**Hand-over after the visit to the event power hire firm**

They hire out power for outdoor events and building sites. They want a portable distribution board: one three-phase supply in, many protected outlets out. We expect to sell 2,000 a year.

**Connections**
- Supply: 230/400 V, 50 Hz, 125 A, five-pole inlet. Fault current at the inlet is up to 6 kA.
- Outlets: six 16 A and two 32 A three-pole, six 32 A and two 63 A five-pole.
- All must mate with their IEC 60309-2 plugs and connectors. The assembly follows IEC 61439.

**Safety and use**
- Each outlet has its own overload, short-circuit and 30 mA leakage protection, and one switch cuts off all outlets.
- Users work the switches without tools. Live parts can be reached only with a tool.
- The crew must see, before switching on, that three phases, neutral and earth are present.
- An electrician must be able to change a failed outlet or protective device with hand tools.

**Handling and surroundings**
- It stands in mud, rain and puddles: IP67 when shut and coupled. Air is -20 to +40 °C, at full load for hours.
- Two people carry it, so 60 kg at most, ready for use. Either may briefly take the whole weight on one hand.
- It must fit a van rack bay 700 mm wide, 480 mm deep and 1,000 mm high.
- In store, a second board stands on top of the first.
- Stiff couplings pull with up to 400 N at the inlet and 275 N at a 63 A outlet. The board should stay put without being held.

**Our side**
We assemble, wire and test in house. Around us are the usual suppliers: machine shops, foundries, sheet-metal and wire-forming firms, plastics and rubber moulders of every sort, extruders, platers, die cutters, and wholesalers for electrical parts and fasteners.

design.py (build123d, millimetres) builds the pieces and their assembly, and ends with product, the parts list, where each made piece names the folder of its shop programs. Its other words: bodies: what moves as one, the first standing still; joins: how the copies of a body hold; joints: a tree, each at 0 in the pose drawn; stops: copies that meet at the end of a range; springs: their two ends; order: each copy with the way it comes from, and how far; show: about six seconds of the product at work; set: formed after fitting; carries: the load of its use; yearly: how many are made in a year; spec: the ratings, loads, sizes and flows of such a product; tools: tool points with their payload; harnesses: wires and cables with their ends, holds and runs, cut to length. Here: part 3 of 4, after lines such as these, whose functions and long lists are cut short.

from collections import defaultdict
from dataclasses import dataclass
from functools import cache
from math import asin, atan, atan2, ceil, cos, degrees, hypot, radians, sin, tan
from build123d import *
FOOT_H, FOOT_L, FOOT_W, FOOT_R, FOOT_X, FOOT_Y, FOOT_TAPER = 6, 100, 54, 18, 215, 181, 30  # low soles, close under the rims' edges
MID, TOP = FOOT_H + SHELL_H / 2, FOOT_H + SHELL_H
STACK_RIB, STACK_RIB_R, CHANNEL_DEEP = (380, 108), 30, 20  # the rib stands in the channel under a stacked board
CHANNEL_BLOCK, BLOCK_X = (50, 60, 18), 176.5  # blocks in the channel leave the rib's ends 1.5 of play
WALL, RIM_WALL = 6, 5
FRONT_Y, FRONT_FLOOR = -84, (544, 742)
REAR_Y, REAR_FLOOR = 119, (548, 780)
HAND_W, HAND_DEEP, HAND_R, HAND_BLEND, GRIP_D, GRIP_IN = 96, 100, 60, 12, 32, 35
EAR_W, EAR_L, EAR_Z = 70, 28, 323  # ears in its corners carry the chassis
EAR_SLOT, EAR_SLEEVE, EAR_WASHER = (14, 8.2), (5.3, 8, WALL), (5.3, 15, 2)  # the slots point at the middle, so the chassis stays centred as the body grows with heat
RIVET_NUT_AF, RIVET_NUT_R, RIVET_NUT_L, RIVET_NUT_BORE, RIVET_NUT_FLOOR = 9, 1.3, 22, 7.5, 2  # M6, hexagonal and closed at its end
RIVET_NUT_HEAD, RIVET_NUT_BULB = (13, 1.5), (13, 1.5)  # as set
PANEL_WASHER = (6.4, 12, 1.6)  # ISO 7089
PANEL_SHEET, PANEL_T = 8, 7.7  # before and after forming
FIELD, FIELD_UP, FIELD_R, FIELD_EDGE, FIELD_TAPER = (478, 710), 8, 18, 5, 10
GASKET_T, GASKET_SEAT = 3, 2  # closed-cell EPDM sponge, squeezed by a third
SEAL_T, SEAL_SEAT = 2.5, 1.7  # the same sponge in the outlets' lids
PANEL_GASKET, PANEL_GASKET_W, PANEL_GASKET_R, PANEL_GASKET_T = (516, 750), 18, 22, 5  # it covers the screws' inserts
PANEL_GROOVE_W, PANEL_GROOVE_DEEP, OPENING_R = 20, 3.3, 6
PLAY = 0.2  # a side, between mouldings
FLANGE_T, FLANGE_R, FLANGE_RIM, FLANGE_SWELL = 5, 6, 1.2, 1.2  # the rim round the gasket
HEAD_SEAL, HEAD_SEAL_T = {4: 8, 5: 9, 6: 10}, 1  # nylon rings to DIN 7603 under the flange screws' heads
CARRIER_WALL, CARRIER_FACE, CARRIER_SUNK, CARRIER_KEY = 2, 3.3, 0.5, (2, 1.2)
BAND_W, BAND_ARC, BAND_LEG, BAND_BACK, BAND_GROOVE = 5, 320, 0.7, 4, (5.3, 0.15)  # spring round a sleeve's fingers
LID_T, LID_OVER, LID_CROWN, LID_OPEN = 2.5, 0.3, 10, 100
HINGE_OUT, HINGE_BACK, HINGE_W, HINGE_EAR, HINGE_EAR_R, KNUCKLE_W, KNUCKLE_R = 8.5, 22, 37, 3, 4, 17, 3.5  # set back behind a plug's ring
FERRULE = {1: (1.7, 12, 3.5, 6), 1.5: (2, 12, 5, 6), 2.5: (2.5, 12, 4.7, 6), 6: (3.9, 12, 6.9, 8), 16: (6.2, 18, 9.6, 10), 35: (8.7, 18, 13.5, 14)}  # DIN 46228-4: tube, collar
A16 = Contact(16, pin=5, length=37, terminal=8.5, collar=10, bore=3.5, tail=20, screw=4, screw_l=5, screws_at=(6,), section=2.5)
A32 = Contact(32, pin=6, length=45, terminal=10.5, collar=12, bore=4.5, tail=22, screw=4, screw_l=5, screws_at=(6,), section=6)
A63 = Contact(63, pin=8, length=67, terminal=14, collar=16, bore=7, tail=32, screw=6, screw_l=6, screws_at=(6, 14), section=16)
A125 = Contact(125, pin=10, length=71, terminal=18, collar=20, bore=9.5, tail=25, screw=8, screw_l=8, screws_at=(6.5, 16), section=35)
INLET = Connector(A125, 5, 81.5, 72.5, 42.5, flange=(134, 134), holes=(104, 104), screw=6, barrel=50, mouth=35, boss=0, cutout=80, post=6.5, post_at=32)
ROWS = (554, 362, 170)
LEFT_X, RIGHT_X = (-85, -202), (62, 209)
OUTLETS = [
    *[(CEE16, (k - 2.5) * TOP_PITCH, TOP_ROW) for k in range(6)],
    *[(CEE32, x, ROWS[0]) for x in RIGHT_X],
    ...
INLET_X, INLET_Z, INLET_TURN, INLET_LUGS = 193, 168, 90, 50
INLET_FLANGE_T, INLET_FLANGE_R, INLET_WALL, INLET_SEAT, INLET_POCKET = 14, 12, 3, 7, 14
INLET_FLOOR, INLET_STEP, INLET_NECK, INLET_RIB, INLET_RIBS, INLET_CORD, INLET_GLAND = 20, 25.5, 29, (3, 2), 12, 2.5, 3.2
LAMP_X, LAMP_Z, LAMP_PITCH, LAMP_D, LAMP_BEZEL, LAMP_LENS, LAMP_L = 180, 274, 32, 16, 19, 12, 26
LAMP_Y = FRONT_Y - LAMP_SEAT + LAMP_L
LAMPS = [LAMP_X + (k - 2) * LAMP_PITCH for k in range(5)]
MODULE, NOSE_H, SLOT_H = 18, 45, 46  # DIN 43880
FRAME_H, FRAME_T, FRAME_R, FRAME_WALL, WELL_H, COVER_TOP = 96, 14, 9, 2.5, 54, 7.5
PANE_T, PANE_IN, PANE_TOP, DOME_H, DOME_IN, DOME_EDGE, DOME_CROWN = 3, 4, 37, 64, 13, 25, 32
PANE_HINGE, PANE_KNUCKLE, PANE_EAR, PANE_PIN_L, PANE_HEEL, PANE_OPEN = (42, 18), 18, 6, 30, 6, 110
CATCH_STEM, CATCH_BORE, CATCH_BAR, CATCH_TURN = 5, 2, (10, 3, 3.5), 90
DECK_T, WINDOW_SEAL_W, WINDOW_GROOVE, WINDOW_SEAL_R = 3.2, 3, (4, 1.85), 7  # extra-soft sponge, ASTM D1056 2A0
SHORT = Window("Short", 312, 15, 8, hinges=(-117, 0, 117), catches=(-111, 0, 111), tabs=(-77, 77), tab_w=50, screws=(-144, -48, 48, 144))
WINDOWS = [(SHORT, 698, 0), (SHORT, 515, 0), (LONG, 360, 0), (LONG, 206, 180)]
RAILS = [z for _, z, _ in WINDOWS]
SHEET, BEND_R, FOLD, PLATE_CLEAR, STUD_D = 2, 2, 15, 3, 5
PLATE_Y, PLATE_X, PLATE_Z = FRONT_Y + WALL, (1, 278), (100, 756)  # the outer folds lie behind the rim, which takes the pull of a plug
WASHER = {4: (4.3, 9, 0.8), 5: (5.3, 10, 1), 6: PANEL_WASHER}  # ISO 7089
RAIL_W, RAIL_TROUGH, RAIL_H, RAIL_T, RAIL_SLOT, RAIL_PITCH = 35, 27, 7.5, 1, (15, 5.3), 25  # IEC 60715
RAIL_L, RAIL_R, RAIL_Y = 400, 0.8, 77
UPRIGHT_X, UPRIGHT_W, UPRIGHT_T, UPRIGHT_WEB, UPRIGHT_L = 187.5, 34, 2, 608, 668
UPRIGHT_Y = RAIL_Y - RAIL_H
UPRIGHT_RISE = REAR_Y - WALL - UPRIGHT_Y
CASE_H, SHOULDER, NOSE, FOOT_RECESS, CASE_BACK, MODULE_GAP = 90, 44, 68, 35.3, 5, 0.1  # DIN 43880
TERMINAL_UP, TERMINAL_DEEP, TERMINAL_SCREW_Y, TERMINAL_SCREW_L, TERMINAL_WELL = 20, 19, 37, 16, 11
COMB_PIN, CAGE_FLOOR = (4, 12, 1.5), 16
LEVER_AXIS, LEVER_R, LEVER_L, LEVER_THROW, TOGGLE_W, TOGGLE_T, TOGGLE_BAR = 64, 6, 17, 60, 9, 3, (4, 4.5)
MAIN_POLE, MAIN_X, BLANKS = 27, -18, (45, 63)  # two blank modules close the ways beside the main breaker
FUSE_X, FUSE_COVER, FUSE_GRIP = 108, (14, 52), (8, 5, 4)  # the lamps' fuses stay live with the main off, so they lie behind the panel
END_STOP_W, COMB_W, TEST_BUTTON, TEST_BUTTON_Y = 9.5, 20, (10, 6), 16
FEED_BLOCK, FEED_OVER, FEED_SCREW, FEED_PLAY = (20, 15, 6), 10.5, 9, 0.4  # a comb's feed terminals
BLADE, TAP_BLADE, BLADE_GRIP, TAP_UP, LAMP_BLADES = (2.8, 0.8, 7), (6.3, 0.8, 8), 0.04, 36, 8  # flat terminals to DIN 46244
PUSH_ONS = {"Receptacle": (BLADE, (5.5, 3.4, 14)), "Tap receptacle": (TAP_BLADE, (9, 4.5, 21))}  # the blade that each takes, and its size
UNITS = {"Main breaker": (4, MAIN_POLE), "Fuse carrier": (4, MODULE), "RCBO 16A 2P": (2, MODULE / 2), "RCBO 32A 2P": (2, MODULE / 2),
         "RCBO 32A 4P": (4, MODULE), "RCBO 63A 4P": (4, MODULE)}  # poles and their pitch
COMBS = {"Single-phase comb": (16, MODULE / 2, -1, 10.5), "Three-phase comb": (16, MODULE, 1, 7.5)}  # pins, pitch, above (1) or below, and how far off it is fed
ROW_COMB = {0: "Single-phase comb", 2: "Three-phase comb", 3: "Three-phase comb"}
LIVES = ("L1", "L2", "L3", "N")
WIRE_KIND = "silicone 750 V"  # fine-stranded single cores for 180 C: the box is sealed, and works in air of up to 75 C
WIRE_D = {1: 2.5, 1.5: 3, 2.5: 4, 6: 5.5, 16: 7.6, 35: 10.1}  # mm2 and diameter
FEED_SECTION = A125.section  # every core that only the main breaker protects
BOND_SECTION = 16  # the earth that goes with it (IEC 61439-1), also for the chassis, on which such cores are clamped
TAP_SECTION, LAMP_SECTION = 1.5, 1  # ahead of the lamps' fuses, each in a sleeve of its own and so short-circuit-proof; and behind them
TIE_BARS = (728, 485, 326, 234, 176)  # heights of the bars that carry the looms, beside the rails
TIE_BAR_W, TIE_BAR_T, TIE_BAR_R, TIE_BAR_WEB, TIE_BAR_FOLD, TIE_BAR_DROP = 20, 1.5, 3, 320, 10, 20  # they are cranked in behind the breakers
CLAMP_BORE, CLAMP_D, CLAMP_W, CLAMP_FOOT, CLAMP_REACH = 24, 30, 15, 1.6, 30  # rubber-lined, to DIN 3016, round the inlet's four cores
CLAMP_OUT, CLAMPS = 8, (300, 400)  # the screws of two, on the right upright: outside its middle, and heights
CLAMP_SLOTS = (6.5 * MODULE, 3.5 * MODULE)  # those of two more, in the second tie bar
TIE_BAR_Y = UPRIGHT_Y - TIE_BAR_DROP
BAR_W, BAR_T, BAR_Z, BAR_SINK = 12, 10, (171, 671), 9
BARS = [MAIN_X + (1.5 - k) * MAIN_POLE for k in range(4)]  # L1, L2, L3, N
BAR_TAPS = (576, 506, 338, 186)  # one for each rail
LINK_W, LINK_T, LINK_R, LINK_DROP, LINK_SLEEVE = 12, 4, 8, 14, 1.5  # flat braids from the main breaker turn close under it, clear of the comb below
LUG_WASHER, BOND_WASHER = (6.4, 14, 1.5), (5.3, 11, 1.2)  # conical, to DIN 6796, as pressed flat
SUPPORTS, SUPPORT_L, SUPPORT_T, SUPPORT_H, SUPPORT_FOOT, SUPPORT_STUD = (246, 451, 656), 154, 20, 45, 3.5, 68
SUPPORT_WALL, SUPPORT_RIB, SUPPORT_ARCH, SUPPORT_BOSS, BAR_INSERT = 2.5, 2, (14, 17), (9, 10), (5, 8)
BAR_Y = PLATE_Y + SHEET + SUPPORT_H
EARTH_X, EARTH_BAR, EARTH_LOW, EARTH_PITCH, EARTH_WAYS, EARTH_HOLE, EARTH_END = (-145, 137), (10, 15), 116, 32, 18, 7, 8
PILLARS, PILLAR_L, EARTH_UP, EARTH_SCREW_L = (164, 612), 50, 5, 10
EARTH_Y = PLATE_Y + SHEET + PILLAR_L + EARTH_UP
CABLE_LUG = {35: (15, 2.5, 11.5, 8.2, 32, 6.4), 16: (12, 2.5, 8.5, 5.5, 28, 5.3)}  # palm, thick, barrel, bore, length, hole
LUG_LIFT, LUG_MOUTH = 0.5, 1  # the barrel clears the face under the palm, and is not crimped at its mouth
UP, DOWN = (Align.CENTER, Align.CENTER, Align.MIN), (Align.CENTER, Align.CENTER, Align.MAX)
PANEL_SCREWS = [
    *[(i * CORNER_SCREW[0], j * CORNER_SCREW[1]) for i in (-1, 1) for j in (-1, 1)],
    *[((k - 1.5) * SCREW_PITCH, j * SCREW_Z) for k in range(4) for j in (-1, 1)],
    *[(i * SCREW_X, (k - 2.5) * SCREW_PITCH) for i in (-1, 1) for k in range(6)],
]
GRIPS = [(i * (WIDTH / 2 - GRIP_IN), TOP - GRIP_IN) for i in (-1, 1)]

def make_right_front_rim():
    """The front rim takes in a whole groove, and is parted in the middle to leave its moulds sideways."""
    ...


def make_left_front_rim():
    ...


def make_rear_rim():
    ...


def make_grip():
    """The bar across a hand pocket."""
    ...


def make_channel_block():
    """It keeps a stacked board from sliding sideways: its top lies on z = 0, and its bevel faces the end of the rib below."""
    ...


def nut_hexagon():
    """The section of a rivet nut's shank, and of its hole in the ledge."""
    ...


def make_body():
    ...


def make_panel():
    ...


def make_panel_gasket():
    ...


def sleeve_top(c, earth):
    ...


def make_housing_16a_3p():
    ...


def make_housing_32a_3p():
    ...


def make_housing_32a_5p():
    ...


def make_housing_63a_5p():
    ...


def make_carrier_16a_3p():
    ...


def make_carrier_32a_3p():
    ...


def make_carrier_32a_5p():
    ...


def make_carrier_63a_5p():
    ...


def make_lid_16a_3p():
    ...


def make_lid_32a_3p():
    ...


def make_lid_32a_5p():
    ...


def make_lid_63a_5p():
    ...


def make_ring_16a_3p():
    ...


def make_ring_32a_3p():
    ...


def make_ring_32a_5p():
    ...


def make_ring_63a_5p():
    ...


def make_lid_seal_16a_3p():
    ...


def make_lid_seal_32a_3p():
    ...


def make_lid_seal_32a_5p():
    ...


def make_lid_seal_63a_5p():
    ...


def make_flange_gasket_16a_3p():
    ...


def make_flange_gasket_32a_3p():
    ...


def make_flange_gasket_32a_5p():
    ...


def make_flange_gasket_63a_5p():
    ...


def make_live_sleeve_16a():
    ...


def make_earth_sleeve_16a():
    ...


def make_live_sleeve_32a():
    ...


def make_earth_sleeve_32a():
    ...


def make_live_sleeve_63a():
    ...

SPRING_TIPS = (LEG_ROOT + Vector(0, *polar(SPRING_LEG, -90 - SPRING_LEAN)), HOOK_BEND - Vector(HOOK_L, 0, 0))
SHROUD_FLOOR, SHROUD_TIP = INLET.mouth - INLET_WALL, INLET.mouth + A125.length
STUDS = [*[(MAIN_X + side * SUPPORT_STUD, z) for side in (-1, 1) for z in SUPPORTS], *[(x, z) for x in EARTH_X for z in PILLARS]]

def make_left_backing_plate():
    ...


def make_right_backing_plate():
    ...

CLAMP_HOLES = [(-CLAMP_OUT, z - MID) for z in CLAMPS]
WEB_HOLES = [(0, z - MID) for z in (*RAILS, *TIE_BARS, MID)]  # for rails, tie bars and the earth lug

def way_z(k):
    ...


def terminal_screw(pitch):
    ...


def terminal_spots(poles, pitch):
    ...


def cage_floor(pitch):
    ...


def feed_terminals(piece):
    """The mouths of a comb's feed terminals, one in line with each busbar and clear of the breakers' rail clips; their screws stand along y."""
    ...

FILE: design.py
def make_rivet_nut():
    """Its head lies flush in the moulded face of the ledge, its hexagon can't turn, and its shank is upset behind the wall."""
    back = WALL + RIVET_NUT_BULB[1]
    with BuildPart() as part:
        Cylinder(RIVET_NUT_HEAD[0] / 2, RIVET_NUT_HEAD[1], align=DOWN)
        extrude(nut_hexagon(), -WALL)
        with Locations((0, 0, -WALL)):
            Cylinder(RIVET_NUT_BULB[0] / 2, RIVET_NUT_BULB[1], align=DOWN)
            Cylinder(RIVET_NUT_AF / 2, RIVET_NUT_L - WALL, align=DOWN)
        CounterBoreHole(3, RIVET_NUT_BORE / 2, back, RIVET_NUT_L - RIVET_NUT_FLOOR)
    return part.part


def make_bar_insert():
    with BuildPart() as part:
        Cylinder(BAR_INSERT[0] / 2, BAR_INSERT[1], align=DOWN)
        Hole(2)
    return part.part


def rod(d, length):
    with BuildPart() as part:
        Cylinder(d / 2, length, align=UP)
    return part.part


def o_ring(bore, cord):
    with BuildPart() as part:
        Torus((bore + cord) / 2, cord / 2)
    return part.part


# ================================================================ Where each copy goes, what holds it, and in which order
PLACES = defaultdict(list)
bodies, joins, joints, stops, springs, order, mates = {"frame": []}, [], [], [], [], [], []
FORE, AFT, ACROSS, UPWARD = (0, -1, 0), (0, 1, 0), (1, 0, 0), (0, 0, 1)
# Wire ends by their markers: X0 inlet, X1 to X16 outlets, Q0 main breaker, Q1 to Q16 RCBOs, F fuses, H1 to H5 lamps
ENDS = {}


def place(piece, at):
    PLACES[piece].append(at)
    return f"{piece}-{len(PLACES[piece])}"


def facing_front(x, y, z):
    return Pos(x, y, z) * Rot(90, 0, 0)


def facing_rear(x, y, z):
    return Pos(x, y, z) * Rot(0, 0, 180) * Rot(90, 0, 0)


def point(at, *local):
    return [round(v, 3) for v in (at * Pos(*local)).position]


def heading(at):
    return [round(v, 5) for v in at.z_axis.direction]


def put(copies, way=None, travel=0, **how):
    return {"put": [copies] if isinstance(copies, str) else copies, **({"from": way, "travel": travel} if way else {}), **how}


def fasten(copies, to, how):
    joins.extend([copy, to, how] for copy in copies)
    return copies


def hinge(name, on, moves, at, axis, **how):
    bodies[name] = moves
    joints.append({"name": name, "type": "hinge", "on": on, "moves": name, "at": at, "axis": axis, **how})


def wire_end(marker, on, piece, at, by, entry, way):
    """Places the terminal that is crimped on a wire; in its own frame the insulation ends at entry, and the wire leaves along way."""
    copy = place(piece, at)
    ENDS[marker] = {"on": on, "drawn": copy, "by": by, "at": point(at, *entry), "out": heading(at * Plane(entry, z_dir=way).location), "after": copy}
    return copy


def ferrule_end(marker, on, section, at):
    return wire_end(marker, on, f"Ferrule {section}", at, "ferrule", (0, 0, -FERRULE[section][3] / 3), (0, 0, -1))


def lug_end(marker, on, section, at):
    _, _, barrel, _, length, hole = CABLE_LUG[section]
    return wire_end(marker, on, f"Cable lug {section}", at, f"ring M{int(hole)}", (0, length, barrel / 2 + LUG_LIFT), (0, 1, 0))


def push_on_end(marker, on, piece, at):
    blade, size = PUSH_ONS[piece]
    return wire_end(marker, on, piece, at, f"spade {blade[0]}", (0, 0, size[2]), (0, 0, 1))


def live_poles(n, c):
    """The single-phase comb gives its outlets L1, L2 and L3 in turn, from the left as one faces their breakers."""
    return LIVES if c.poles > len(LIVES) else (LIVES[(SHORT.open_ways - n) % 3], "N")


def core_section(c, earth):
    """An earth core is as heavy as the live ones up to 16 mm2 (IEC 61439-1)."""
    return min(c.contact.section, BOND_SECTION) if earth else c.contact.section


def ferrule_shift(c, earth):
    """How far the clamping screw pushes a ferrule off its terminal's axis."""
    return (c.contact.bore - FERRULE[core_section(c, earth)][0]) / 2


def fit_contacts(n, c, at, live, earth):
    """Contacts drop in from the front; each wire's ferrule is clamped at the bench, through the slot of its tube."""
    t, steps = c.contact, []
    poles = ("PE", *(reversed(LIVES) if c is INLET else live_poles(n, c)))  # clockwise from the front (IEC 60309-2)
    for k, angle in enumerate(c.angles):
        seat, section, shift = at * Rot(0, 0, angle) * Pos(c.circle / 2, 0, -t.tail), core_section(c, k == 0), ferrule_shift(c, k == 0)
        contact = place(live if k else earth, seat)
        steps.append(put(contact, FORE, 140))
        if c is not INLET:
            groove = t.tail + sleeve_top(c, k == 0) - BAND_BACK - (BAND_GROOVE[0] + BAND_W) / 2
            spring = place(f"Sleeve spring {t.pin_d(k == 0)}", seat * Pos(0, 0, groove) * Rot(0, 0, 180 - BAND_ARC / 2))
            steps.append(put(fasten([spring], contact, "snap"), FORE, 20))
        steps.append(put(ferrule_end(f"X{n} {poles[k]}", contact, section, seat * Pos(-shift, 0, 0)), AFT, 40))
        screws = [seat * Pos(t.bore / 2 - 2 * shift + t.screw_l, 0, z) * Rot(0, 90, 0) for z in t.screws_at]
        steps.append(put([place(f"Set screw M{t.screw}", s) for s in screws], heading(screws[0]), 12))
    return steps


def flange_screws(c, at, seat):
    """A ring under each head seals the screw's hole."""
    return [put([place(f"{piece} M{c.screw}", at * Pos(x, y, z)) for x, y in c.fixings], FORE, 160)
            for piece, z in (("Sealing ring", seat), ("Flange screw", seat + HEAD_SEAL_T))]


def flange_nuts(c, x, z):
    """Washers and lock nuts, tightened to 0.7 (M4), 1 (M5) or 1.5 N m (M6) over their own drag, so that they can slide on the backing plate."""
    seats = [facing_rear(x + u, PLATE_Y + SHEET, z + v) for u, v in c.fixings]
    return [put([place(f"{piece} M{c.screw}", seat * Pos(0, 0, up)) for seat in seats], path=[[0, 60, 0], [-x, 0, 0], [0, 300, 0]])
            for piece, up in (("Washer", 0), ("Lock nut", WASHER[c.screw][2]))]


def fit_body():
    """The bare case is welded into one piece, HDPE to HDPE, so that no fixing of a rim or grip pierces the sealed wall."""
    body, left, right, rear = (place(piece, Location()) for piece in ("Body", "Left front rim", "Right front rim", "Rear rim"))
    order.append(put(body))
    # Hot-gas fillets of 5 round both ends of each grip
    order.append(put(fasten([place("Grip", facing_front(x, HAND_W / 2, z)) for x, z in GRIPS], body, "weld"), (0, 0, 1), 80))
    # The channel's blocks are welded round their tops
    blocks = [place("Channel block", Pos(side * BLOCK_X, 0, FOOT_H + CHANNEL_DEEP) * Rot(0, 0, 90 - 90 * side)) for side in (-1, 1)]
    order.append(put(fasten(blocks, body, "weld"), (0, 0, -1), 40))
    # The front halves are butt-welded on a hot plate
    order.append({"group": "front rim", "steps": [put(left), put(fasten([right], left, "weld"), ACROSS, 40)]})
    # A jig holds each rim flush with the body; it is extrusion-welded all round, outside and in the recess, and the beads are dressed
    fasten([left, right, rear], body, "weld")
    order.extend([put("@front rim", FORE, 80), put(rear, AFT, 80)])
    nuts = [place("Rivet nut", facing_rear(x, REAR_Y, MID + z)) for x, z in PANEL_SCREWS]
    order.append(put(fasten(nuts, body, "stake"), AFT, 130))  # set by a pulling tool


def fit_backing_plate(side, name):
    plate = place(name, facing_front(0, PLATE_Y, 0))
    studs = [place("Stud", facing_rear(x, PLATE_Y, z)) for x, z in STUDS if x * side > 0]
    order.append({"group": name, "steps": [put(plate), put(fasten(studs, plate, "press"), FORE, 25)]})
    order.append(put(f"@{name}", path=[[0, 60, 0], [-side * sum(PLATE_X) / 2, 0, 0], [0, 0, MID - sum(PLATE_Z) / 2], [0, 300, 0]]))


def fit_outlet(n, c, x, z):
    at, (hy, hz), amps = facing_front(x, FRONT_Y, z), c.hinge, c.contact.amps
    shell, core, cover = (place(f"{kind} {c.name}", at) for kind in ("Housing", "Carrier", "Lid"))
    lock = place(f"Ring {c.name}", at * Rot(0, 0, -c.turn))
    seal = place(f"Lid seal {c.name}", at * Pos(0, 0, c.mouth + SEAL_SEAT - SEAL_T))
    coil = at * Pos((KNUCKLE_W + PLAY) / 2, hy, hz)
    spring = place("Lid spring", coil)
    pin = place("Lid pin", at * Pos(0.5 - HINGE_W / 2, hy, hz) * Rot(0, 90, 0))
    fasten([seal], cover, "glue")  # self-adhesive
    fasten([lock], cover, "snap")
    order.append({"group": f"outlet {n}", "steps": [
        put(shell), *fit_contacts(n, c, at, f"Live sleeve {amps}A", f"Earth sleeve {amps}A"), put(core, FORE, 90),
        put([place("Carrier screw", at * Pos(u, v, c.screw_seat)) for u, v in c.posts], FORE, 60),
        put(place(f"Flange gasket {c.name}", at * Pos(0, 0, GASKET_SEAT - GASKET_T)), AFT, 50)]})
    order.extend([
        put(f"@outlet {n}", FORE, 180), *flange_screws(c, at, FLANGE_T), *flange_nuts(c, x, z),
        {"group": f"cover {n}", "steps": [put(cover), put(seal, AFT, 30)]}, put(f"@cover {n}", FORE, 120), put(spring, FORE, 120),
        put(fasten([pin], shell, "press"), path=[[HINGE_W + 1, 0, 0], [0, -120, 0]]),
        put(lock, FORE, 120, turn={"at": point(at), "axis": FORE, "angle": c.turn})])
    hinge(f"lid {n}", "frame", [cover, seal], point(coil), (-1, 0, 0), range=[0, LID_OPEN], after={f"ring {n}": c.turn})
    hinge(f"ring {n}", f"lid {n}", [lock], point(at, 0, 0, c.mouth), FORE, range=[0, c.turn], holds_by=[lock, shell])
    stops.extend([{"joint": f"lid {n}", "at": LID_OPEN, "between": [cover, shell]}, {"joint": f"ring {n}", "at": c.turn, "between": [lock, cover]}])
    springs.append({"copy": spring, "from": ["frame", point(coil, *SPRING_TIPS[0])], "to": [f"lid {n}", point(coil, *SPRING_TIPS[1])]})
    if core.endswith("-1"):
        mates.append([core, f"CEE {amps} {c.poles} socket", point(at, 0, 0, c.mouth - CARRIER_SUNK), FORE])


def fit_inlet():
    square = facing_front(INLET_X, FRONT_Y, INLET_Z)
    at = square * Rot(0, 0, INLET_TURN)
    shroud, lock = place("Inlet shroud", at), place("Inlet ring", square * Rot(0, 0, INLET_LUGS))
    screws = [place("Shroud screw", at * Pos(u, v, INLET_FLOOR - INLET_WALL) * Rot(180, 0, 0)) for u, v in INLET.posts]
    order.append({"group": "inlet", "steps": [
        put(place("Inlet base", at)), *fit_contacts(0, INLET, at, "Live pin", "Earth pin"), put(lock, FORE, 100),
        put(place("Inlet O-ring", at * Pos(0, 0, INLET_FLOOR + INLET_CORD / 2)), FORE, 100), put(shroud, FORE, 100), put(screws, AFT, 60),
        put(fasten([place("Inlet seal", at * Pos(0, 0, SHROUD_FLOOR))], shroud, "glue"), FORE, 50),
        put(place("Inlet gasket", at * Pos(0, 0, GASKET_SEAT - GASKET_T)), AFT, 50)]})
    order.extend([put("@inlet", FORE, 180), *flange_screws(INLET, at, INLET_SEAT), *flange_nuts(INLET, INLET_X, INLET_Z)])
    hinge("inlet ring", "frame", [lock], point(at, 0, 0, INLET_NECK), FORE)  # free until it runs onto a connector's ramps
    mates.append([shroud, "CEE 125 5 plug"])


def fit_lamps():
    for x, colour in zip(LAMPS, ("Red", "Red", "Red", "Blue", "Green")):
        at = facing_front(x, LAMP_Y - LAMP_L, LAMP_Z)
        order.append(put(place("Lamp seal", at * Pos(0, 0, -1)), FORE, 20))
        order.append(put([place("Lamp barrel", at), place(f"{colour} lens", at)], FORE, 40))
    order.append(put([place("Lamp nut", facing_rear(x, PLATE_Y + SHEET, LAMP_Z)) for x in LAMPS], path=[[0, 60, 0], [-LAMP_X, 0, 0], [0, 300, 0]]))
    for n, x in enumerate(LAMPS, 1):
        ends = [push_on_end(f"H{n} {blade}", f"Lamp barrel-{n}", "Receptacle", facing_rear(x, LAMP_Y, LAMP_Z + side * LAMP_BLADES / 2))
                for blade, side in (("return", -1), ("live", 1))]
        # A push-on terminal grips its blade by its own spring, here and at the main breaker
        order.append(put(fasten(ends, f"Lamp barrel-{n}", "press"), path=[[0, 40, 0], [-x, 0, 0], [0, 300, 0]]))


# Wires on the earth bars, one to a way: the x that each comes from, its way and its mm2
OUTLET_WAYS = (17, 16, 15, 15, 16, 17, 11, 12, 11, 12, 6, 9, 5, 6, 4, 3)
SIDES = {"left": -1, "right": 1}
EARTH_WIRES = {
    **{f"X{n}": (x, way, c.contact.section) for n, ((c, x, _), way) in enumerate(zip(OUTLETS, OUTLET_WAYS), 1)},
    "X0": (INLET_X, 0, core_section(INLET, True)),
    **{f"{name} link": (side, way, core_section(INLET, True)) for way, (name, side) in enumerate(SIDES.items())},
    **{f"{name} upright": (side * UPRIGHT_X, 10, BOND_SECTION) for name, side in SIDES.items()},
    "H5": (LAMPS[-1], 4, LAMP_SECTION),
}


def earth_mouth(x, way, section):
    """Where a wire from x enters the nearer earth bar, and on which side."""
    bar = EARTH_X[x > 0]
    side = 1 if x > bar else -1
    return Vector(bar + side * EARTH_BAR[0] / 2, EARTH_Y - (EARTH_HOLE - FERRULE[section][0]) / 2, way_z(way)), side


def fit_bars():
    foot = PLATE_Y + SHEET
    studs = [facing_rear(MAIN_X + side * SUPPORT_STUD, foot + SUPPORT_FOOT, z) for side in (-1, 1) for z in SUPPORTS]
    for z in SUPPORTS:
        support = place("Bar support", facing_rear(MAIN_X, foot, z))
        inserts = [place("Bar insert", facing_rear(x, BAR_Y - BAR_T, z)) for x in BARS]
        # The inserts are melted in with a hot tip
        order.extend([{"group": support, "steps": [put(support), put(fasten(inserts, support, "press"), AFT, 20)]}, put(f"@{support}", AFT, 300)])
    order.append(put([place("Washer M5", at) for at in studs], AFT, 30))
    order.append(put([place("Lock nut M5", at * Pos(0, 0, 1)) for at in studs], AFT, 30))
    busbars = [place("Busbar", facing_rear(x, BAR_Y, 0)) for x in BARS]
    order.append(put(busbars, AFT, 300))
    order.append(put([place("Busbar screw", facing_rear(x, BAR_Y, z)) for x in BARS for z in SUPPORTS], AFT, 30))
    # The combs' feed wires and the main breaker's braids are bolted on now; their other ends are clamped in the box, rail by rail
    taps = [(f"bar {pole} row {row + 1}", bar, facing_rear(x, BAR_Y, BAR_TAPS[row])) for row in ROW_COMB for pole, bar, x in zip(LIVES, busbars, BARS)]
    links = [facing_rear(x, BAR_Y, BAR_TAPS[1]) for x in BARS]
    order.append(put([lug_end(marker, bar, FEED_SECTION, at) for marker, bar, at in taps], AFT, 30))
    order.append(put([place("Main link", at) for at in links], AFT, 300))
    palms = [at * Pos(0, 0, CABLE_LUG[FEED_SECTION][1]) for _, _, at in taps] + [at * Pos(0, 0, LINK_T) for at in links]
    order.append(put([place("Spring washer M6", at) for at in palms], AFT, 30))
    order.append(put([place("Lug screw", at * Pos(0, 0, LUG_WASHER[2])) for at in palms], AFT, 30))
    pillars = [facing_rear(x, foot, z) for x in EARTH_X for z in PILLARS]
    order.append(put([place("Earth pillar", at) for at in pillars], AFT, 30))
    order.append(put([place("Earth bar", facing_rear(x, foot + PILLAR_L, 0)) for x in EARTH_X], AFT, 300))
    order.append(put([place("Earth bar screw", at * Pos(0, 0, PILLAR_L + EARTH_BAR[1])) for at in pillars], AFT, 40))
    screws = []
    for name, (x, way, section) in EARTH_WIRES.items():
        mouth, side = earth_mouth(x, way, section)
        end = ferrule_end(f"PE bar {name}", f"Earth bar-{1 + (x > 0)}", section, Pos(mouth) * Rot(0, -90 * side, 0))
        order.append(put(end, path=[[side * 20, 0, 0], [0, 60, 0], [-mouth.X / 4, 0, 0], [0, 250, 0]]))
        screws.append(place("Set screw M5", facing_rear(EARTH_X[x > 0], mouth.Y + FERRULE[section][0] / 2 + EARTH_SCREW_L, mouth.Z)))
    order.append(put(screws, AFT, 20))


# Breaker of each outlet, in the order of OUTLETS: rail and place along it; neighbours keep their order, so that their looms don't cross
FEEDS = [*[(0, (k - 3.5) * MODULE) for k in range(8)], *[(row, (k - 1.5) * 4 * MODULE) for row in (2, 3) for k in (1, 0, 2, 3)]]
COMB_WAY = {row: COMBS[piece][2] for row, piece in ROW_COMB.items()}


def fit_comb(row):
    """The comb goes in bare; the feed wires, which hang on the busbars, are then pushed into it and clamped."""
    piece = ROW_COMB[row]
    way, off = COMBS[piece][2:]
    at, section = facing_rear(0, RAIL_Y + TERMINAL_UP, RAILS[row] + way * CASE_H / 2), FEED_SECTION
    bridge, mouths = place(piece, at), [at * mouth for mouth in feed_terminals(piece)]
    screws = [place("Set screw M6", mouth * Pos(0, FERRULE[section][0] / 2 + A63.screw_l, FEED_SCREW) * Rot(-90, 0, 0)) for mouth in mouths]
    order.append(put(bridge, path=[[0, 0, way * (COMB_PIN[1] + 2)], [0, 160, 0]]))
    ends = [ferrule_end(f"comb {pole} row {row + 1}", bridge, section, mouth) for pole, mouth in zip(LIVES, mouths)]
    order.append(put(ends, path=[[0, -TERMINAL_DEEP, 0], [0, 0, way * (off + FEED_OVER + 1)], [0, 200, 0]]))
    order.append(put(screws, path=[[0, 0, way * 12], [0, 160, 0]]))


def fit_uprights():
    for name, side in SIDES.items():
        at = facing_rear(side * UPRIGHT_X, UPRIGHT_Y, MID)
        upright = place("Upright", at)
        seats = [*[(x, y, 0) for x, y in WEB_HOLES + CLAMP_HOLES * (side > 0)], (0, -EAR_Z, UPRIGHT_RISE), (0, EAR_Z, UPRIGHT_RISE)]
        nuts = [place("Clinch nut M5", at * Pos(x, y, z - UPRIGHT_T) * Rot(180, 0, 0)) for x, y, z in seats]
        order.append({"group": upright, "steps": [put(upright), put(fasten(nuts, upright, "press"), FORE, 20)]})
        order.append(put(f"@{upright}", path=[[0, -20, 0], [-side * UPRIGHT_X / 2, 0, 0], [0, 250, 0]]))
        # Each screw clamps a sleeve, not the plastic
        ears = [facing_rear(side * UPRIGHT_X, REAR_Y, MID + z) for z in (-EAR_Z, EAR_Z)]
        for piece, up in (("Chassis sleeve", -WALL), ("Chassis washer", 0), ("Chassis screw", EAR_WASHER[2])):
            order.append(put([place(piece, ear * Pos(0, 0, up)) for ear in ears], AFT, 30))
        # The earth lug lies on bare zinc, under a spring washer and a screw that holds nothing else
        palm = at * Pos(0, 0, CABLE_LUG[BOND_SECTION][1])
        order.append(put(lug_end(f"{name} upright", upright, BOND_SECTION, at * Rot(0, 0, side * 90)), AFT, 30))
        order.extend(put(place(piece, palm * Pos(0, 0, up)), AFT, 30) for piece, up in (("Spring washer M5", 0), ("Earth screw", BOND_WASHER[2])))

def fit_loom_holders():
    """Tie bars and clamps go in ahead of the rails, so that the looms are dressed and tied in the open box; gives the last nut."""
    bars = [facing_rear(0, UPRIGHT_Y, z) for z in TIE_BARS]
    for n, at in enumerate(bars, 1):
        bar = place("Tie bar", at)
        # The second comes down behind the ends of the main's braids
        order.append(put(bar, path=[[0, TIE_BAR_FOLD, 0], [0, 0, TIE_BAR_W], [0, 200, 0]]) if n == 2 else put(bar, AFT, 200))
    order.append(put([place("Rail screw", at * Pos(side * UPRIGHT_X, 0, TIE_BAR_T)) for at in bars for side in (-1, 1)], AFT, 30))
    for z in CLAMPS:
        at = facing_rear(UPRIGHT_X + CLAMP_OUT, UPRIGHT_Y, z)
        order.append(put(place("Cable clamp", at), path=[[0, CLAMP_D, 0], [-60, 0, 0], [0, 200, 0]]))
        order.append(put(place("Rail screw", at * Pos(0, 0, CLAMP_FOOT)), AFT, 30))
    for x in CLAMP_SLOTS:
        at = facing_rear(x, TIE_BAR_Y - CLAMP_FOOT, TIE_BARS[1]) * Rot(0, 0, -90)
        nut = place("Lock nut M5", at * Rot(180, 0, 0))
        order.append(put(place("Cable clamp", at), path=[[0, -5, 0], [0, 0, CLAMP_REACH], [0, 200, 0]]))
        order.append(put(place("Chassis screw", at * Pos(0, 0, CLAMP_FOOT + TIE_BAR_T)), AFT, 30))
        order.append(put(nut, path=[[0, -20, 0], [0, 0, -CLAMP_REACH], [0, 200, 0]]))
    return nut


def fit_rails():
    units = [(row, x, f"RCBO {c.contact.amps}A {c.poles - 1}P", f"Q{n}", live_poles(n, c), f"breaker {n}", c.contact.section)
             for n, ((row, x), (c, _, _)) in enumerate(zip(FEEDS, OUTLETS), 1)]
    # Poles count from the left; the fuses mirror the main, so that their taps don't cross
    units += [(1, MAIN_X, "Main breaker", "Q0", LIVES, "main", FEED_SECTION), (1, FUSE_X, "Fuse carrier", "F", LIVES[::-1], None, LAMP_SECTION)]
    for row in (3, 2, 0, 1):  # each comb is clamped before the wires of the next rail pass its screws
        w, z, _ = WINDOWS[row]
        rail, screws, ferrules = place("Rail", facing_rear(0, UPRIGHT_Y, z)), [], defaultdict(list)
        order.append(put(rail, AFT, 200))
        order.append(put([place("Rail screw", facing_rear(side * UPRIGHT_X, UPRIGHT_Y + RAIL_T, z)) for side in (-1, 1)], AFT, 30))
        for _, x, piece, marker, names, joint, section in (u for u in units if u[0] == row):
            at = facing_rear(x, RAIL_Y, z)
            parts = fasten([place(piece, at)], rail, "snap")
            if joint:
                parts.append(place(f"{piece} lever", at * Pos(0, 0, LEVER_AXIS) * Rot(LEVER_THROW / 2, 0, 0)))
                hinge(joint, "frame", parts[1:], point(at, 0, 0, LEVER_AXIS), ACROSS, range=[0, LEVER_THROW], holds_by=parts)
            # The main breaker comes down over the ends of its braids
            order.append(put(parts, path=[[0, 0, TERMINAL_DEEP], [0, 160, 0]]) if joint == "main" else put(parts, AFT, 160))
            poles, pitch = UNITS[piece]
            for k, (u, v) in enumerate(terminal_spots(poles, pitch)):
                side, clamped = (1 if v > 0 else -1), COMB_PIN[2]
                if joint == "main" and side < 0:
                    clamped = LINK_T
                elif side != COMB_WAY.get(row):
                    core, terminal = (TAP_SECTION, "F in") if piece == "Fuse carrier" and side > 0 else (section, marker)
                    clamped = FERRULE[core][0]
                    mouth = at * Pos(u, side * CASE_H / 2, cage_floor(pitch) + clamped / 2) * Rot(90 * side, 0, 0)
                    ferrules[side].append(ferrule_end(f"{terminal} {names[k // 2]}", parts[0], core, mouth))
                screws.append(place(f"Terminal screw M{terminal_screw(pitch)}", at * Pos(u, v, cage_floor(pitch) + clamped + TERMINAL_SCREW_L)))
        left, right = -w.open_ways * MODULE / 2, w.open_ways * MODULE / 2
        if row not in ROW_COMB:
            right = FUSE_X + UNITS["Fuse carrier"][0] * MODULE / 2
            order.extend(put(fasten([place("Blank module", facing_rear(x, RAIL_Y, z))], rail, "snap"), AFT, 160) for x in BLANKS)
        ends = [place("End stop", facing_rear(x, RAIL_Y, z)) for x in (left - END_STOP_W / 2, right + END_STOP_W / 2)]
        order.append(put(fasten(ends, rail, "snap"), AFT, 160))
        if row in ROW_COMB:
            fit_comb(row)
        order.extend(put(ends, path=[[0, 0, side * (TERMINAL_DEEP + BLADE[2])], [0, 160, 0]]) for side, ends in ferrules.items())
        order.append(put(screws, AFT, 160))  # breakers and combs come with captive screws and cages, which are only tightened
    taps = [push_on_end(f"Q0 tap {pole}", "Main breaker-1", "Tap receptacle", Pos(x, RAIL_Y + TAP_UP, RAILS[1] + CASE_H / 2)) for pole, x in zip(LIVES, BARS)]
    order.append(put(fasten(taps, "Main breaker-1", "press"), path=[[0, 0, 10], [0, 160, 0]]))
    mates.extend([["Rail-1", "DIN rail"], ["Main breaker-1", "DIN foot"], ["RCBO 16A 2P-1", "DIN foot"], ["RCBO 32A 4P-1", "DIN foot"], ["Cable lug 35-1", "lug M6"]])


def fit_window(n, w, z, turn):
    at, (hy, hz) = facing_rear(0, REAR_Y + PANEL_T + FIELD_UP, z) * Rot(0, 0, turn), PANE_HINGE
    frame, pane = place(f"{w.name} window frame", at), place(f"{w.name} window lid", at)
    pins = [place("Window pin", at * Pos(x - PANE_PIN_L / 2, hy, hz) * Rot(0, 90, 0)) for x in w.hinges]
    seats = {f"catch {n}{letter}": at * Pos(x, y, FRAME_T + PANE_T) for letter, (x, y) in zip("abc", w.locks)}
    hinge(f"window {n}", "frame", [pane], point(at, 0, hy, hz), (-1 if turn else 1, 0, 0), range=[0, PANE_OPEN], holds_by="hand",
          after=dict.fromkeys(seats, CATCH_TURN))
    stops.append({"joint": f"window {n}", "at": PANE_OPEN, "between": [pane, frame]})
    seal = fasten([place(f"{w.name} window seal", at * Pos(0, 0, FRAME_T - WINDOW_GROOVE[1]))], frame, "glue")  # self-adhesive
    steps = [put(frame), put(seal, AFT, 20), put(pane, AFT, 30), put(fasten(pins, frame, "press"), ACROSS, 30)]
    for name, seat in seats.items():
        catch = place("Window catch", seat)
        hinge(name, f"window {n}", fasten([catch], pane, "snap"), point(seat), AFT, range=[0, CATCH_TURN], holds_by=[catch, frame])
        stops.append({"joint": name, "at": CATCH_TURN, "between": [catch, frame]})
        steps.append(put(catch, AFT, 25, turn={"at": point(seat), "axis": AFT, "angle": CATCH_TURN}))
    steps.append(put(place(f"{w.name} window gasket", at * Pos(0, 0, GASKET_SEAT - GASKET_T)), FORE, 20))
    return [{"group": f"window unit {n}", "steps": steps}, put(f"@window unit {n}", AFT, 40),
            put([place("Window screw", at * Pos(x, y, -PANEL_T) * Rot(180, 0, 0)) for x, y in w.fixings], FORE, 30)]


def fit_panel():
    at = facing_rear(0, REAR_Y, MID)
    steps = [put(place("Panel", at)), put(place("Panel gasket", at * Pos(0, 0, PANEL_GROOVE_DEEP - PANEL_GASKET_T)), FORE, 20)]
    for n, window in enumerate(WINDOWS, 1):
        steps += fit_window(n, *window)
    order.extend([{"group": "panel", "steps": steps}, put("@panel", AFT, 150)])
    for piece, up in (("Panel sleeve", 0), ("Panel washer", PANEL_T), ("Panel screw", PANEL_T + PANEL_WASHER[2])):
        order.append(put([place(piece, at * Pos(x, y, up)) for x, y in PANEL_SCREWS], AFT, 40))


fit_body()
fit_backing_plate(-1, "Left backing plate")
fit_backing_plate(1, "Right backing plate")
for number, outlet in enumerate(OUTLETS, 1):
    fit_outlet(number, *outlet)
fit_inlet()
fit_lamps()
fit_bars()
fit_uprights()
DRESSING = fit_loom_holders()
fit_rails()
fit_panel()

# ================================================================ Wiring
COLOURS = {"L1": "yellow", "L2": "green", "L3": "red", "N": "blue", "PE": "green-yellow", "star": "white"}
BEND = 2.8  # cores and looms are dressed to this many diameters, where there is room
GATHER = 6  # an outlet's cores meet so many diameters behind their ferrules
FORK_LEAD, TIE_LEAD, FAN_OUT = 4, 10, 18  # a loom runs straight so far beside a fork and beside a tie or clamp, and fans out so far past its last tie
TIED = {2: 0.53, 4: 0.87}  # a tie pulls the middle of so many cores to this many of their diameters from its bar
LOOP = {2.5: 26, 6: 32, 16: 36, 35: 46}  # how far each size of core loops out from its breaker, which can be unclipped and wired anew
CROSS_Y = 20  # looms cross the box at this depth, clear of the busbars and of the looms on the tie bars
TOP_DEPTHS, TOP_TURN = (22, 10, -2, -2, 10, 22), 700  # the top row's looms nest at these depths, and turn up at this height
SIDE_LANE = -5 * MODULE  # loom 9 comes down beside the main breaker
SHOULDER_UP = 9  # a loom that runs along a tie bar lies on its plain shoulder, above the slots
LOW_LANE = TIE_BARS[3] + SHOULDER_UP  # loom 16 does, on the fourth
ROW_BAR = {0: 1, 2: 3, 3: 5}  # the tie bar from which each rail's RCBOs are wired
BRIDGES = [k * MODULE for k in (-4, -3, -2, -1, 1, 2, 3, 4)] + [x for row, x in FEEDS if row]  # where each outlet's loom is tied to it
EARTH_LANES = {"X2": -116, "X3": -100, "X4": 92, "X5": 108, "X11": 80, "X12": 256, "X15": -115, "X16": -238}  # for cores that step aside on their way
LINK_JOG, BOND_LANE = 90, 250  # the earth link passes under the busbars' ends; the uprights' earths swing outside the feed
FEED_ROOT, FEED_KNEE, FEED_DEPTHS = (20, 232), 272, (-20, 2)  # the inlet's cores meet at this depth and height; upper and lower pair turn at these depths
FEED_UNDER, FEED_PEEL = 22, 34  # the feed passes the upright's fold at this depth; L2 and L3 leave it so far before their poles
TAP_LOOP, TAP_GAP = 12, 8
LAMP_LOOM_Y, LAMP_LANE, LAMP_RISE, LAMP_FAN, LAMP_AMPS = 2, 4 * MODULE, 302, (412, 444), 0.001
harnesses = []


@dataclass(frozen=True)
class Tie:
    """A cable tie of heat-stabilised polyamide (105 C) on that tie bar, counted from the top."""
    bar: int
    x: float
    along: tuple = UPWARD


# Each outlet's loom: the depth at which it turns behind the outlet, then its corners and ties; a corner without a depth lies level with the tie bars
ROUTES = {
    **{n: (y, (x, y, TOP_TURN), (x, TOP_TURN)) for n, (x, y) in enumerate(zip(BRIDGES, TOP_DEPTHS), 1)},
    3: (TOP_DEPTHS[2], (BRIDGES[2], TOP_TURN)),
    7: (4, (BRIDGES[6], 4, 610), (BRIDGES[6], 680)),
    8: (4, (BRIDGES[7], 680)),
    9: (34, (SIDE_LANE, 510), Tie(2, SIDE_LANE), (SIDE_LANE, 410), (BRIDGES[8], 356)),
    10: (CROSS_Y, (BRIDGES[9], 520), Tie(2, BRIDGES[9])),
    11: (16, (BRIDGES[10], ROWS[1])),
    12: (34, (BRIDGES[11], ROWS[1])),
    13: (CROSS_Y, (LEFT_X[0], CROSS_Y, 256), (-50, CROSS_Y, 224), (BRIDGES[12], 202)),
    14: (CROSS_Y, (BRIDGES[13], CROSS_Y, 268), (BRIDGES[13], CROSS_Y, 226), (BRIDGES[13], 202)),
    15: (CROSS_Y, (0, CROSS_Y, 208), (BRIDGES[14], 212)),
    16: (CROSS_Y, (-136, 38, LOW_LANE), (-100, LOW_LANE), Tie(4, -4.5 * MODULE, ACROSS), Tie(4, 2.5 * MODULE, ACROSS),
         (64, LOW_LANE), (BRIDGES[15], 38, LOW_LANE), (BRIDGES[15], 202)),
}


def bundle(section, cores):
    return WIRE_D[section] * (1.2 * cores**0.5 if cores > 1 else 1)


def tied_depth(section, cores):
    return TIE_BAR_Y - TIED[cores] * WIRE_D[section]


def listed(vector):
    return [round(v, 2) for v in vector]


def dressed(corners, radius, straight):
    """Rounds a way's corners, as widely as its legs and the straights at its two ends allow: its length, and the points that lead round the bends."""
    legs = [b - a for a, b in zip(corners, corners[1:])]
    turns = [radians(a.get_angle(b)) for a, b in zip(legs, legs[1:])]
    leads, rooms = [0, *[tan(turn / 2) for turn in turns], 0], [leg.length for leg in legs]
    length, points = sum(rooms), []
    rooms[0] -= straight[0]
    rooms[-1] -= straight[1]
    for k, (corner, turn) in enumerate(zip(corners[1:], turns)):
        r = min(radius, *[rooms[j] / (leads[j] + leads[j + 1]) for j in (k, k + 1)])
        length -= r * (2 * tan(turn / 2) - turn)
        cut = r * (tan(turn / 2) - tan(turn / 4))
        points += [corner - legs[k].normalized() * cut, corner + legs[k + 1].normalized() * cut] if cut > 1 else [corner]
    return round(length, 1), [listed(p) for p in points]


class Harness:
    """Cores that are cut, marked and crimped as one set, and dressed after the step that puts that copy."""

    def __init__(self, name, after=DRESSING):
        self.ends, self.holds, self.runs, self.wires = {}, {}, [], []
        harnesses.append({"name": name, "after": after, "ends": self.ends, "holds": self.holds, "runs": self.runs, "wires": self.wires})

    def spot(self, name):
        return Vector({**ENDS, **self.ends, **self.holds}[name]["at"])

    def hold(self, name, at, along, **by):
        self.holds[name] = {**by, "at": listed(at), "along": listed(along)}
        return name

    def straight(self, name, section):
        """A core is straight inside its ferrule's collar, and beside a hold."""
        if name in ENDS:
            return 2 * FERRULE[section][3] / 3 if ENDS[name]["by"] == "ferrule" else 0
        return TIE_LEAD if name.startswith(("tie", "clamp")) else FORK_LEAD

    def run(self, start, corners, end, section, cores=1, **cover):
        way = [self.spot(start), *map(Vector, corners), self.spot(end)]
        length, points = dressed(way, BEND * bundle(section, cores), [self.straight(name, section) for name in (start, end)])
        self.runs.append({"via": [start, length, *points, end], "dressed": True, **cover})

    def loom(self, start, way, section, cores, **cover):
        """Leads cores together round corners and through ties; gives the last tie."""
        y, corners = tied_depth(section, cores), []
        for step in way:
            if isinstance(step, Tie):
                name = f"tie {1 + sum('tie' in hold for hold in self.holds.values())}"
                self.hold(name, (step.x, y, TIE_BARS[step.bar - 1] + SHOULDER_UP * (step.along == ACROSS)), step.along, tie=f"Tie bar-{step.bar}")
                self.run(start, corners, name, section, cores, **cover)
                start, corners = name, []
            else:
                corners.append(step if len(step) == 3 else (step[0], y, step[1]))
        return start

    def wire(self, net, start, end, section, *amps):
        self.ends.update({name: ENDS[name] for name in (start, end) if name in ENDS})
        self.wires.append([net, f"{start}.1", f"{end}.1", f"{section} mm2 {WIRE_KIND} {COLOURS[net.split()[-1]]}", *amps])

    def earth(self, start, name):
        """An earth core goes round a corner to its bar, and so is the last to come taut."""
        end, section = f"PE bar {name}", EARTH_WIRES[name][2]
        a, b, r = self.spot(start), self.spot(end), BEND * WIRE_D[section]
        lane, y = EARTH_LANES.get(name, a.X), max(b.Y, a.Y + FERRULE[section][3] + r)
        aside = [(lane, y, a.Z)] if abs(lane - a.X) > 1.8 * r else []
        self.run(start, [(a.X, y, a.Z), *aside, (lane, b.Y, b.Z)], end, section)
        self.wire("PE", start, end, section)


def wire_outlet(n, c, x, z):
    """The tails are clamped in the outlet at the bench and pass its cut-out with it; each circuit is a loom of its own, neutral included."""
    h, row, section, poles = Harness(f"Outlet {n}"), FEEDS[n - 1][0], c.contact.section, live_poles(n, c)
    gather, side, (depth, *way) = GATHER * WIRE_D[section], -COMB_WAY[row], ROUTES[n]
    back, loop = FRONT_Y + c.contact.tail + FERRULE[section][3], RAILS[row] + side * (CASE_H / 2 + LOOP[section])
    root = h.hold("root", (x, back + gather, z), AFT)
    tie = h.loom(root, [(x, depth, z), *way, Tie(ROW_BAR[row], BRIDGES[n - 1])], section, len(poles), cover="ties")
    for pole in poles:
        start, end = f"X{n} {pole}", f"Q{n} {pole}"
        a, b, t = h.spot(start), h.spot(end), h.spot(tie)
        h.run(start, [(a.X, back + gather / 4, a.Z), (x, back + gather * 2 / 3, z)], root, section)
        h.run(tie, [(t.X, t.Y, t.Z + side * FAN_OUT), ((t.X + b.X) / 2, t.Y, loop), (b.X, b.Y, loop)], end, section)
        h.wire(start, end, start, section, c.contact.amps)
    h.earth(f"X{n} PE", f"X{n}")


def wire_inlet():
    """No breaker of the board protects the feed, so lined clamps hold it off all metal: up the right upright, and across behind the main's rail."""
    h, section, cores = Harness("Inlet"), FEED_SECTION, len(LIVES)
    d, x, y = bundle(section, cores), UPRIGHT_X + CLAMP_OUT + CLAMP_REACH, UPRIGHT_Y + CLAMP_FOOT - CLAMP_D / 2
    deep, z, loop = TIE_BAR_Y - CLAMP_D / 2, TIE_BARS[1] + CLAMP_REACH, RAILS[1] + CASE_H / 2 + LOOP[section]
    meet, knee = Vector(x, *FEED_ROOT), Vector(x, y, FEED_KNEE)
    way = (knee - meet).normalized()
    spots = [*[((x, y, height), UPWARD) for height in CLAMPS], *[((slot, deep, z), ACROSS) for slot in CLAMP_SLOTS]]
    holds = [h.hold("root", meet, way), *[h.hold(f"clamp {k}", *spot, by=f"Cable clamp-{k}") for k, spot in enumerate(spots, 1)]]
    turn = [(x, y, CLAMPS[1] + d), (x, FEED_UNDER, z), (CLAMP_SLOTS[0] + d, deep, z)]
    for start, corners, end in zip(holds, ([knee], [], turn, []), holds[1:]):
        h.run(start, corners, end, section, cores, cover="ties")
    fork = holds[-1]
    for pole in LIVES:
        start, end = f"X0 {pole}", f"Q0 {pole}"
        a, b = h.spot(start), h.spot(end)
        h.run(start, [(a.X, FEED_DEPTHS[a.Z < INLET_Z], a.Z), meet - way * d * 0.75], holds[0], section)
        if pole in ("L2", "L3"):
            before, fork = fork, h.hold(f"fork {pole}", (b.X + FEED_PEEL, deep, z), ACROSS)
            h.run(before, [], fork, section)
        h.run(fork, [(b.X, deep, z), (b.X, deep, loop), (b.X, b.Y, loop)], end, section)
        h.wire(f"supply {pole}", start, end, section, A125.amps)
    h.earth("X0 PE", "X0")


def wire_comb(row):
    h = Harness(f"Comb feed {row + 1}", ENDS[f"comb N row {row + 1}"]["drawn"])
    amps = A125.amps if row else 2 * A16.amps + A32.amps  # three of the top row's outlets share a phase
    for pole in LIVES:
        start, end = f"bar {pole} row {row + 1}", f"comb {pole} row {row + 1}"
        a, b = h.spot(start), h.spot(end)
        h.run(start, [(a.X, a.Y, b.Z)], end, FEED_SECTION)
        h.wire(pole, start, end, FEED_SECTION, amps)


def wire_bonds():
    h, (start, end) = Harness("Earth bonds"), [f"PE bar {name} link" for name in SIDES]
    a, b = h.spot(start), h.spot(end)
    h.run(start, [(LINK_JOG - EARTH_PITCH, a.Y, a.Z), (LINK_JOG, b.Y, b.Z)], end, BOND_SECTION)
    h.wire("PE", start, end, BOND_SECTION)
    for name, side in SIDES.items():
        start, end = f"{name} upright", f"PE bar {name} upright"
        h.run(start, [(side * BOND_LANE, p.Y, p.Z) for p in (h.spot(start), h.spot(end))], end, BOND_SECTION)
        h.wire("PE", start, end, BOND_SECTION)


def wire_taps():
    h = Harness("Lamp taps", ENDS["Q0 tap N"]["drawn"])
    for k, pole in enumerate(LIVES):
        start, end = f"Q0 tap {pole}", f"F in {pole}"
        a, b = h.spot(start), h.spot(end)
        over = a.Z + TAP_LOOP + k * TAP_GAP
        h.run(start, [(a.X, a.Y, over), (BLANKS[0], a.Y, over), (b.X, b.Y, over)], end, TAP_SECTION, cover=f"{COLOURS[pole]} sleeve")
        h.wire(f"supply {pole}", start, end, TAP_SECTION, LAMP_AMPS * (1 if k else 3))


def wire_lamps():
    """One loom with two crimped splices in shrink sleeve, so that each push-on terminal takes one wire."""
    h, section, cores, y = Harness("Lamps"), LAMP_SECTION, len(LIVES), LAMP_LOOM_Y
    forks, deep = ("fork H1", "star splice", "fork H3", "L1 splice"), tied_depth(section, cores)
    for name, x in zip(forks, LAMPS):
        at = (x - LAMP_PITCH / 2, y, LAMP_Z)
        if name.endswith("splice"):
            h.ends[name] = {"by": "splice", "at": at, "along": ACROSS}
        else:
            h.hold(name, at, ACROSS)
    for start, end in zip(forks, forks[1:]):
        h.run(start, [], end, section)
    for blade, fork in (*[(f"H{n} {blade}", fork) for n, fork in enumerate(forks, 1) for blade in ("live", "return")], ("H5 live", forks[-1])):
        h.run(blade, [(h.spot(blade).X, y, LAMP_Z)], fork, section)
    tie = h.loom(forks[0], [(LAMP_LANE, y, LAMP_Z), (LAMP_LANE, LAMP_RISE), Tie(3, LAMP_LANE)], section, cores, cover="sleeve")
    fan = h.hold("fan", (FUSE_X, deep, LAMP_FAN[0]), UPWARD)
    h.run(tie, [(LAMP_LANE, deep, ROWS[1]), (FUSE_X, deep, ROWS[1] + FUSE_X - LAMP_LANE)], fan, section, cores, cover="sleeve")
    for pole in LIVES:
        b = h.spot(f"F {pole}")
        h.run(fan, [(FUSE_X, deep, LAMP_FAN[0] + 2 * FORK_LEAD), (b.X, deep, LAMP_FAN[1]), (b.X, b.Y, LAMP_FAN[1])], f"F {pole}", section)
    h.wire("lamp L1", "F L1", "L1 splice", section, 3 * LAMP_AMPS)
    # The red lamps' star point is not tied to neutral, so they can't light the blue lamp when the supply has none
    for pole, start, end in (*[("L1", "L1 splice", f"H{n} live") for n in (1, 4, 5)], ("L2", "F L2", "H2 live"), ("L3", "F L3", "H3 live"), ("N", "F N", "H4 return"),
                             *[("star", f"H{n} return", "star splice") for n in (1, 2, 3)]):
        h.wire(f"lamp {pole}", start, end, section, LAMP_AMPS)
    h.earth("H5 return", "H5")


wire_inlet()
for number, outlet in enumerate(OUTLETS, 1):
    wire_outlet(number, *outlet)
wire_bonds()
wire_lamps()
for number in ROW_COMB:
    wire_comb(number)
wire_taps()


def copies(piece, shape):
    return [at * shape for at in PLACES[piece]]


if __name__ == "__main__":
    assembly = Compound(children=[
        *copies("Body", make_body()),  # Body
        *copies("Left front rim", make_left_front_rim()),  # Left front rim
        *copies("Right front rim", make_right_front_rim()),  # Right front rim
        *copies("Rear rim", make_rear_rim()),  # Rear rim
        *copies("Grip", make_grip()),  # Grip
        *copies("Channel block", make_channel_block()),  # Channel block
        *copies("Panel", make_panel()),  # Panel
        *copies("Panel gasket", make_panel_gasket()),  # Panel gasket
        *copies("Left backing plate", make_left_backing_plate()),  # Left backing plate
        *copies("Right backing plate", make_right_backing_plate()),  # Right backing plate
        *copies("Housing 16A 3P", make_housing_16a_3p()),  # Housing 16A 3P
        *copies("Carrier 16A 3P", make_carrier_16a_3p()),  # Carrier 16A 3P
        *copies("Lid 16A 3P", make_lid_16a_3p()),  # Lid 16A 3P
        *copies("Ring 16A 3P", make_ring_16a_3p()),  # Ring 16A 3P
        *copies("Lid seal 16A 3P", make_lid_seal_16a_3p()),  # Lid seal 16A 3P
        *copies("Flange gasket 16A 3P", make_flange_gasket_16a_3p()),  # Flange gasket 16A 3P
        *copies("Housing 32A 3P", make_housing_32a_3p()),  # Housing 32A 3P
        *copies("Carrier 32A 3P", make_carrier_32a_3p()),  # Carrier 32A 3P
        *copies("Lid 32A 3P", make_lid_32a_3p()),  # Lid 32A 3P
        *copies("Ring 32A 3P", make_ring_32a_3p()),  # Ring 32A 3P
        *copies("Lid seal 32A 3P", make_lid_seal_32a_3p()),  # Lid seal 32A 3P
        *copies("Flange gasket 32A 3P", make_flange_gasket_32a_3p()),  # Flange gasket 32A 3P
        *copies("Housing 32A 5P", make_housing_32a_5p()),  # Housing 32A 5P
        *copies("Carrier 32A 5P", make_carrier_32a_5p()),  # Carrier 32A 5P
        *copies("Lid 32A 5P", make_lid_32a_5p()),  # Lid 32A 5P
        *copies("Ring 32A 5P", make_ring_32a_5p()),  # Ring 32A 5P
        *copies("Lid seal 32A 5P", make_lid_seal_32a_5p()),  # Lid seal 32A 5P
        *copies("Flange gasket 32A 5P", make_flange_gasket_32a_5p()),  # Flange gasket 32A 5P
        *copies("Housing 63A 5P", make_housing_63a_5p()),  # Housing 63A 5P
        *copies("Carrier 63A 5P", make_carrier_63a_5p()),  # Carrier 63A 5P
        *copies("Lid 63A 5P", make_lid_63a_5p()),  # Lid 63A 5P
        *copies("Ring 63A 5P", make_ring_63a_5p()),  # Ring 63A 5P
        *copies("Lid seal 63A 5P", make_lid_seal_63a_5p()),  # Lid seal 63A 5P
        *copies("Flange gasket 63A 5P", make_flange_gasket_63a_5p()),  # Flange gasket 63A 5P
        *copies("Live sleeve 16A", make_live_sleeve_16a()),  # Live sleeve 16A
        *copies("Earth sleeve 16A", make_earth_sleeve_16a()),  # Earth sleeve 16A
        *copies("Live sleeve 32A", make_live_sleeve_32a()),  # Live sleeve 32A
        *copies("Earth sleeve 32A", make_earth_sleeve_32a()),  # Earth sleeve 32A
        *copies("Live sleeve 63A", make_live_sleeve_63a()),  # Live sleeve 63A
